**Background**

A regional builder of cabinets and their fittings needs a 4U blanking panel for 19-inch racks. Data-room operators leave front spaces empty, and exhaust air returns through them to the cold aisle. The panel closes such a space until equipment takes it.

**Goals**

- Leave no more than 1% of the opening's area open, with 10 Pa higher pressure behind.
- Take a palm's push of 50 N at the middle, sagging no more than 3 mm and springing back fully.
- Weigh no more than 1 kg, so that one person can hold it while starting the screws.
- Fit and come off from the front with a screwdriver, the rack running.
- Match the cabinets' light grey, RAL 7035.
- Cost about 8 dollars to make.

**Constraints**

- 3,000 a year, in batches of a few hundred.
- Rack interface to IEC 60297-3-100 and EIA-310: width 482.6 ± 0.4 mm; space 177.8 mm high; 0.8 mm nominal gap between neighbouring panels. The finished panel must stay inside its space.
- Opening between the posts: 450 mm clear.
- Post holes: 9.5 mm square, in columns 465.1 mm apart, the nearest 6.35 mm from each unit boundary. In older cabinets the column spacing is up to 2 mm out.
- The rack supplies M6 screws, washers and cage nuts.
- Overall depth no more than 10 mm, because cables run close behind the posts.
- Dry indoor air.
- The maker loads its machines by hand, and its deburring tumbler takes nothing longer than 300 mm.

---

**What the panel has to resist**

The air hardly loads it. At 10 Pa over 0.45 × 0.178 m the force is 0.8 N. The palm sets the size: 50 N in the middle of a 450 mm span. I can't count on the ears being clamped rigidly, since that depends on how well someone tightens the screws, so I treat the panel as a beam resting freely on the posts' inner edges. The bending moment is then 50 × 450 / 4 = 5,625 N mm.

The rack fixes most of the outline: 482.6 mm wide, and 4 × 44.45 − 0.8 = 177.0 mm high. My choices are the material, how the face gets its stiffness, and how it meets the posts.

**Stiff enough without being heavy**

The simplest panel is a flat plate. In steel, 2 mm sags 3.8 mm under the palm, which is too much. The next gauge, 2.5 mm, sags 2.0 mm but weighs 482.6 × 177 × 2.5 mm³ × 7.85 g/cm³ = 1.68 kg, well over the limit.

Aluminium plate gets closer. At 3 mm it sags 3.4 mm; at 4 mm it sags 1.4 mm and weighs 0.92 kg, so it meets both targets. But that is nearly a kilogram of a metal that costs several times as much per kilogram as mild steel, and the 8 dollar aim counts against it.

The third way is thin steel with its long edges folded rearward, which makes a shallow channel spanning from post to post. In 1.2 mm sheet with flanges 7.5 mm deep overall, the second moment of area is about 273 mm⁴. The straight parts of the flanges give 232 of that (2 × 1.2 × 5.1³ / 12 + 12.2 × 4.1²). The sag is 50 × 450³ / (48 × 210,000 × 273) = 1.7 mm. The same sheet left flat would sag 17.7 mm.

The folds buy stiffness, not strength. The flange edges stand 6.65 mm from the neutral axis, so they see 5,625 × 6.65 / 273 = 137 MPa, about what the flat sheet would see. That settles the gauge. In 1.0 mm sheet the figure rises to about 165 MPa, too near the 200 MPa at which DC01 usually yields. In 1.5 mm the panel passes 1 kg. I take 1.2 mm DC01, cold-rolled mild steel. The panel weighs 0.85 kg.

The flange depth lies between two limits. The press brake needs about 5.5 thicknesses, or 6.6 mm, to carry the edge across its die, and the cables allow 10 mm. I set 7.5 mm. The inside bend radius equals the thickness, 1.2 mm, so the outside radius is 2.4 mm.

**Where the flanges stop and the ears begin**

The ears must lie flat on the posts, so the flanges can't run the full width. I make them 435 mm long, centred, which leaves 7.5 mm to the post at each end. Beyond them the face runs on as two flat ears, each overlapping its post by (482.6 − 450) / 2 = 16.3 mm. The backs of the ears are the depth stop.

Where a flange ends, the folded metal would pull on the flat ear and tear or distort it. A square notch 3 mm wide separates them at each of the four places. The bend reaches 2.4 mm in from the outside of the flange, so the notch is 3.0 mm deep and clears it by 0.6 mm.

**Slots for posts that are out**

Four screws go in the corners, at the lowest and highest holes of the space, 165.1 mm apart in height. Round 7 mm holes would give an M6 screw only 0.5 mm each way, so the pair could absorb 1 mm of spacing error where the brief asks for 2 mm. I use horizontal slots 12 × 7 mm. With 80 microns of coat on every edge, a screw still has 2.9 mm each way along the slot, or 5.8 mm over the pair.

The slots leave 2.75 mm of metal to the end of the ear and 2.45 mm to its top or bottom edge. Punching wants at least 1.5 thicknesses, 1.8 mm.

**Closing the air path**

A foam strip along each flange would seal better, but it adds a part and a gluing job. Without it, the open area is the 0.8 mm gap along 450 mm, 360 mm², plus four notches of 9 mm² each. That makes 396 mm² in an opening of 80,010 mm², or 0.5%. I leave the strip out.

**Making 3,000 a year by hand-loaded batches**

A blanking die half a metre long could cut the outline in one stroke. If it cost 15,000 dollars and were spread over three years, it would add 1.67 dollars to each panel, a fifth of the cost aim. So I keep to shapes that stock punches make: obround slots, square notches and straight clipped corners.

The flat is a rectangle of 482.6 × 187.6 mm with only its corners notched, so the guillotine can cut it to size and those edges stay. Thirty blanks come from a 2500 × 1250 mm sheet. Punching from whole sheets would save loading each blank, but the panels would then have to be parted and their joints dressed. The turret punch needs four tools and 20 hits: four slots, four notches, four ear edges and eight clipped corners. The clips are 2 mm on the ears and 1 mm on the flanges, and take the points off for hands and cables.

The panel is too long for the tumbler, so the flat is brushed on both faces before folding. The press brake then makes two strokes.

Pre-painted sheet would leave the cut edges bare, so the panel is coated after folding: degrease, phosphate, then 60 to 80 microns of RAL 7035 epoxy-polyester powder, which suits dry indoor air. It hangs by a slot. The coat brings the height to 177.16 mm at most on nominal metal.

**From sheet to rack**

The order is shear, punch, brush, fold, check the height across the flanges, phosphate, powder, cure, and pack with paper between panels. There is nothing to assemble. At the rack, the installer clips in four cage nuts, offers the panel up with its flanges rearward, starts all four screws, levels it and tightens. Friction under the screws carries its 8.3 N of weight.

**Check against the brief**

- Open area: met, 0.5% against 1%.
- Push of 50 N: to be tested. The beam figures are 1.7 mm and 137 MPa, but they leave out local dishing of the face under the palm. That must be measured on a trial panel before release, and the yield read from the coil's certificate, since DC01 isn't guaranteed to reach 200 MPa.
- Mass: met, 0.85 kg.
- Fitting from the front with a screwdriver: met, as the screws face forward and the 435 mm flanges pass the 450 mm opening. There is no handle and the screws are not captive, so one hand must hold the panel as the last screw comes out.
- Colour: met by the powder.
- Cost: not costed. Mild steel, one piece, sheared edges, stock punches and no seal all serve it, but sheet, labour and coating have yet to be priced against the 8 dollars.
- Width: not shown yet. At 482.76 mm coated, the guillotine has 0.24 mm left below 483.0 mm. Trial blanks must show that it holds this, or the blank must be cut 0.2 mm narrower.
- Height: to be tested. Nominal metal gives 177.16 mm coated in 177.8 mm; folding must stay within the remaining 0.64 mm, hence the check after the brake.
- Post spacing 2 mm out: met, 5.8 mm available.
- Depth: met, 7.7 mm coated.

Some weak spots remain. This is a cover and not to be leant on: the beam figure reaches 200 MPa at about 73 N, and even with the ears screwed down tight I estimate a lasting bend from about 115 N, with the square corners of the notches yielding locally a little sooner. The slots' height lets a screw sit 0.42 mm off centre, slightly more than the 0.32 mm between the coated edge and the unit boundary, so the installer has to level the panel. Narrower slots alone would not keep it inside its space: 6.7 mm would leave 0.27 mm, to which the cage nuts' own play must be added. The powder also insulates the ears; a site that wants the panel bonded must put a toothed washer under one screw's head and use a bonding cage nut there, which bites into the post.

design.py (build123d, millimetres) builds the pieces and their assembly, and ends with product, the parts list, where each made piece names the folder of its shop programs. Its other words: bodies: what moves as one, the first standing still; order: each copy with the way it comes from, and how far; stands: false if it is held, hung or bolted down; mounted: what a wall, door or bench holds; part_of: the larger machine; yearly: how many are made in a year; spec: the ratings, loads, sizes and flows of such a product; tools: tool points with their payload.

FILE: design.py
"""Blanking panel for a 19-inch rack: one sheet of steel, punched, folded and powder coated."""
from build123d import *


# Rack interface to IEC 60297-3-100 and EIA-310
UNITS = 4
UNIT = 44.45
PANEL_GAP = 0.8                # to the neighbouring panel
HOLE_INSET = 6.35              # from a unit boundary to the nearest hole in the post
WIDTH = 482.6
HEIGHT = UNITS * UNIT - PANEL_GAP
SLOT_PITCH_X = 465.1
SLOT_PITCH_Z = UNITS * UNIT - 2 * HOLE_INSET
SLOT_LENGTH = 12
SLOT_WIDTH = 7                 # passes an M6 screw when coated

# Sheet and folds
THICKNESS = 1.2
BEND_RADIUS = THICKNESS        # inside
OUTER_RADIUS = BEND_RADIUS + THICKNESS
DEPTH = 7.5                    # from the face to the flanges' edges
FLANGE_LENGTH = 435            # passes the 450 between the posts
FLANGE_CHAMFER = 1
EAR_CHAMFER = 2
RELIEF_WIDTH = 3
RELIEF_DEPTH = OUTER_RADIUS + THICKNESS / 2


def make_panel():
    """The origin is the middle of the front face; the flanges point to +y."""
    with BuildPart() as panel:
        # Face and flanges: a shallow channel; the second flange is like the first
        with BuildSketch(Plane.YZ):
            with BuildLine():
                FilletPolyline((DEPTH, HEIGHT / 2), (0, HEIGHT / 2), (0, -HEIGHT / 2), (DEPTH, -HEIGHT / 2),
                               radius=OUTER_RADIUS)
                offset(amount=THICKNESS, side=Side.LEFT)
            make_face()
        extrude(amount=FLANGE_LENGTH / 2, both=True)
        chamfer(panel.edges().filter_by(Axis.Z).group_by(Axis.Y)[-1], FLANGE_CHAMFER)

        # Ears, which lie on the rack's posts
        with BuildSketch(Plane.XZ) as ears:
            Rectangle(WIDTH, HEIGHT)
            chamfer(ears.vertices(), EAR_CHAMFER)
            Rectangle(FLANGE_LENGTH, HEIGHT, mode=Mode.SUBTRACT)
            # A bend relief at each end of each flange
            with GridLocations(FLANGE_LENGTH + RELIEF_WIDTH, HEIGHT - RELIEF_DEPTH, 2, 2):
                Rectangle(RELIEF_WIDTH, RELIEF_DEPTH, mode=Mode.SUBTRACT)
            # Screw slots, over the lowest and highest holes of the space
            with GridLocations(SLOT_PITCH_X, SLOT_PITCH_Z, 2, 2):
                SlotOverall(SLOT_LENGTH, SLOT_WIDTH, mode=Mode.SUBTRACT)
        extrude(amount=-THICKNESS)
    return panel.part


if __name__ == "__main__":
    panel = make_panel()
    assembly = Compound(children=[
        Location((0, 0, HEIGHT / 2)) * panel,  # Panel-1
    ])

product = {
    "name": f"{UNITS}U rack blanking panel",
    "yearly": 3000,
    "pieces": {
        "Panel": {"folder": "panel", "material": "steel DC01", "finish": "#d2d2d2 paint"},
    },
    "bodies": {"panel": ["Panel-1"]},
    "order": [{"put": ["Panel-1"]}],
    "stands": False,
    # Only the ears are held, by the rack's four M6 screws and cage nuts; the face spans free
    "mounted": ["Panel-1"],
    "part_of": "19-inch rack",
    "spec": {
        "size": [WIDTH, DEPTH, HEIGHT],
        "grams": 850,
        "mates": [["Panel-1", f"rack 19 {UNITS}U"]],
        # It has no handle: the rack's four screws are undone and it is taken off by its ears
        "swap": {"pull": [0, -1, 0], "grip": "Panel-1", "tools": True},
        "loads": [{"on": "Panel-1", "newtons": 50, "way": [0, 1, 0], "at": [0, 0, HEIGHT / 2]}],
    },
}
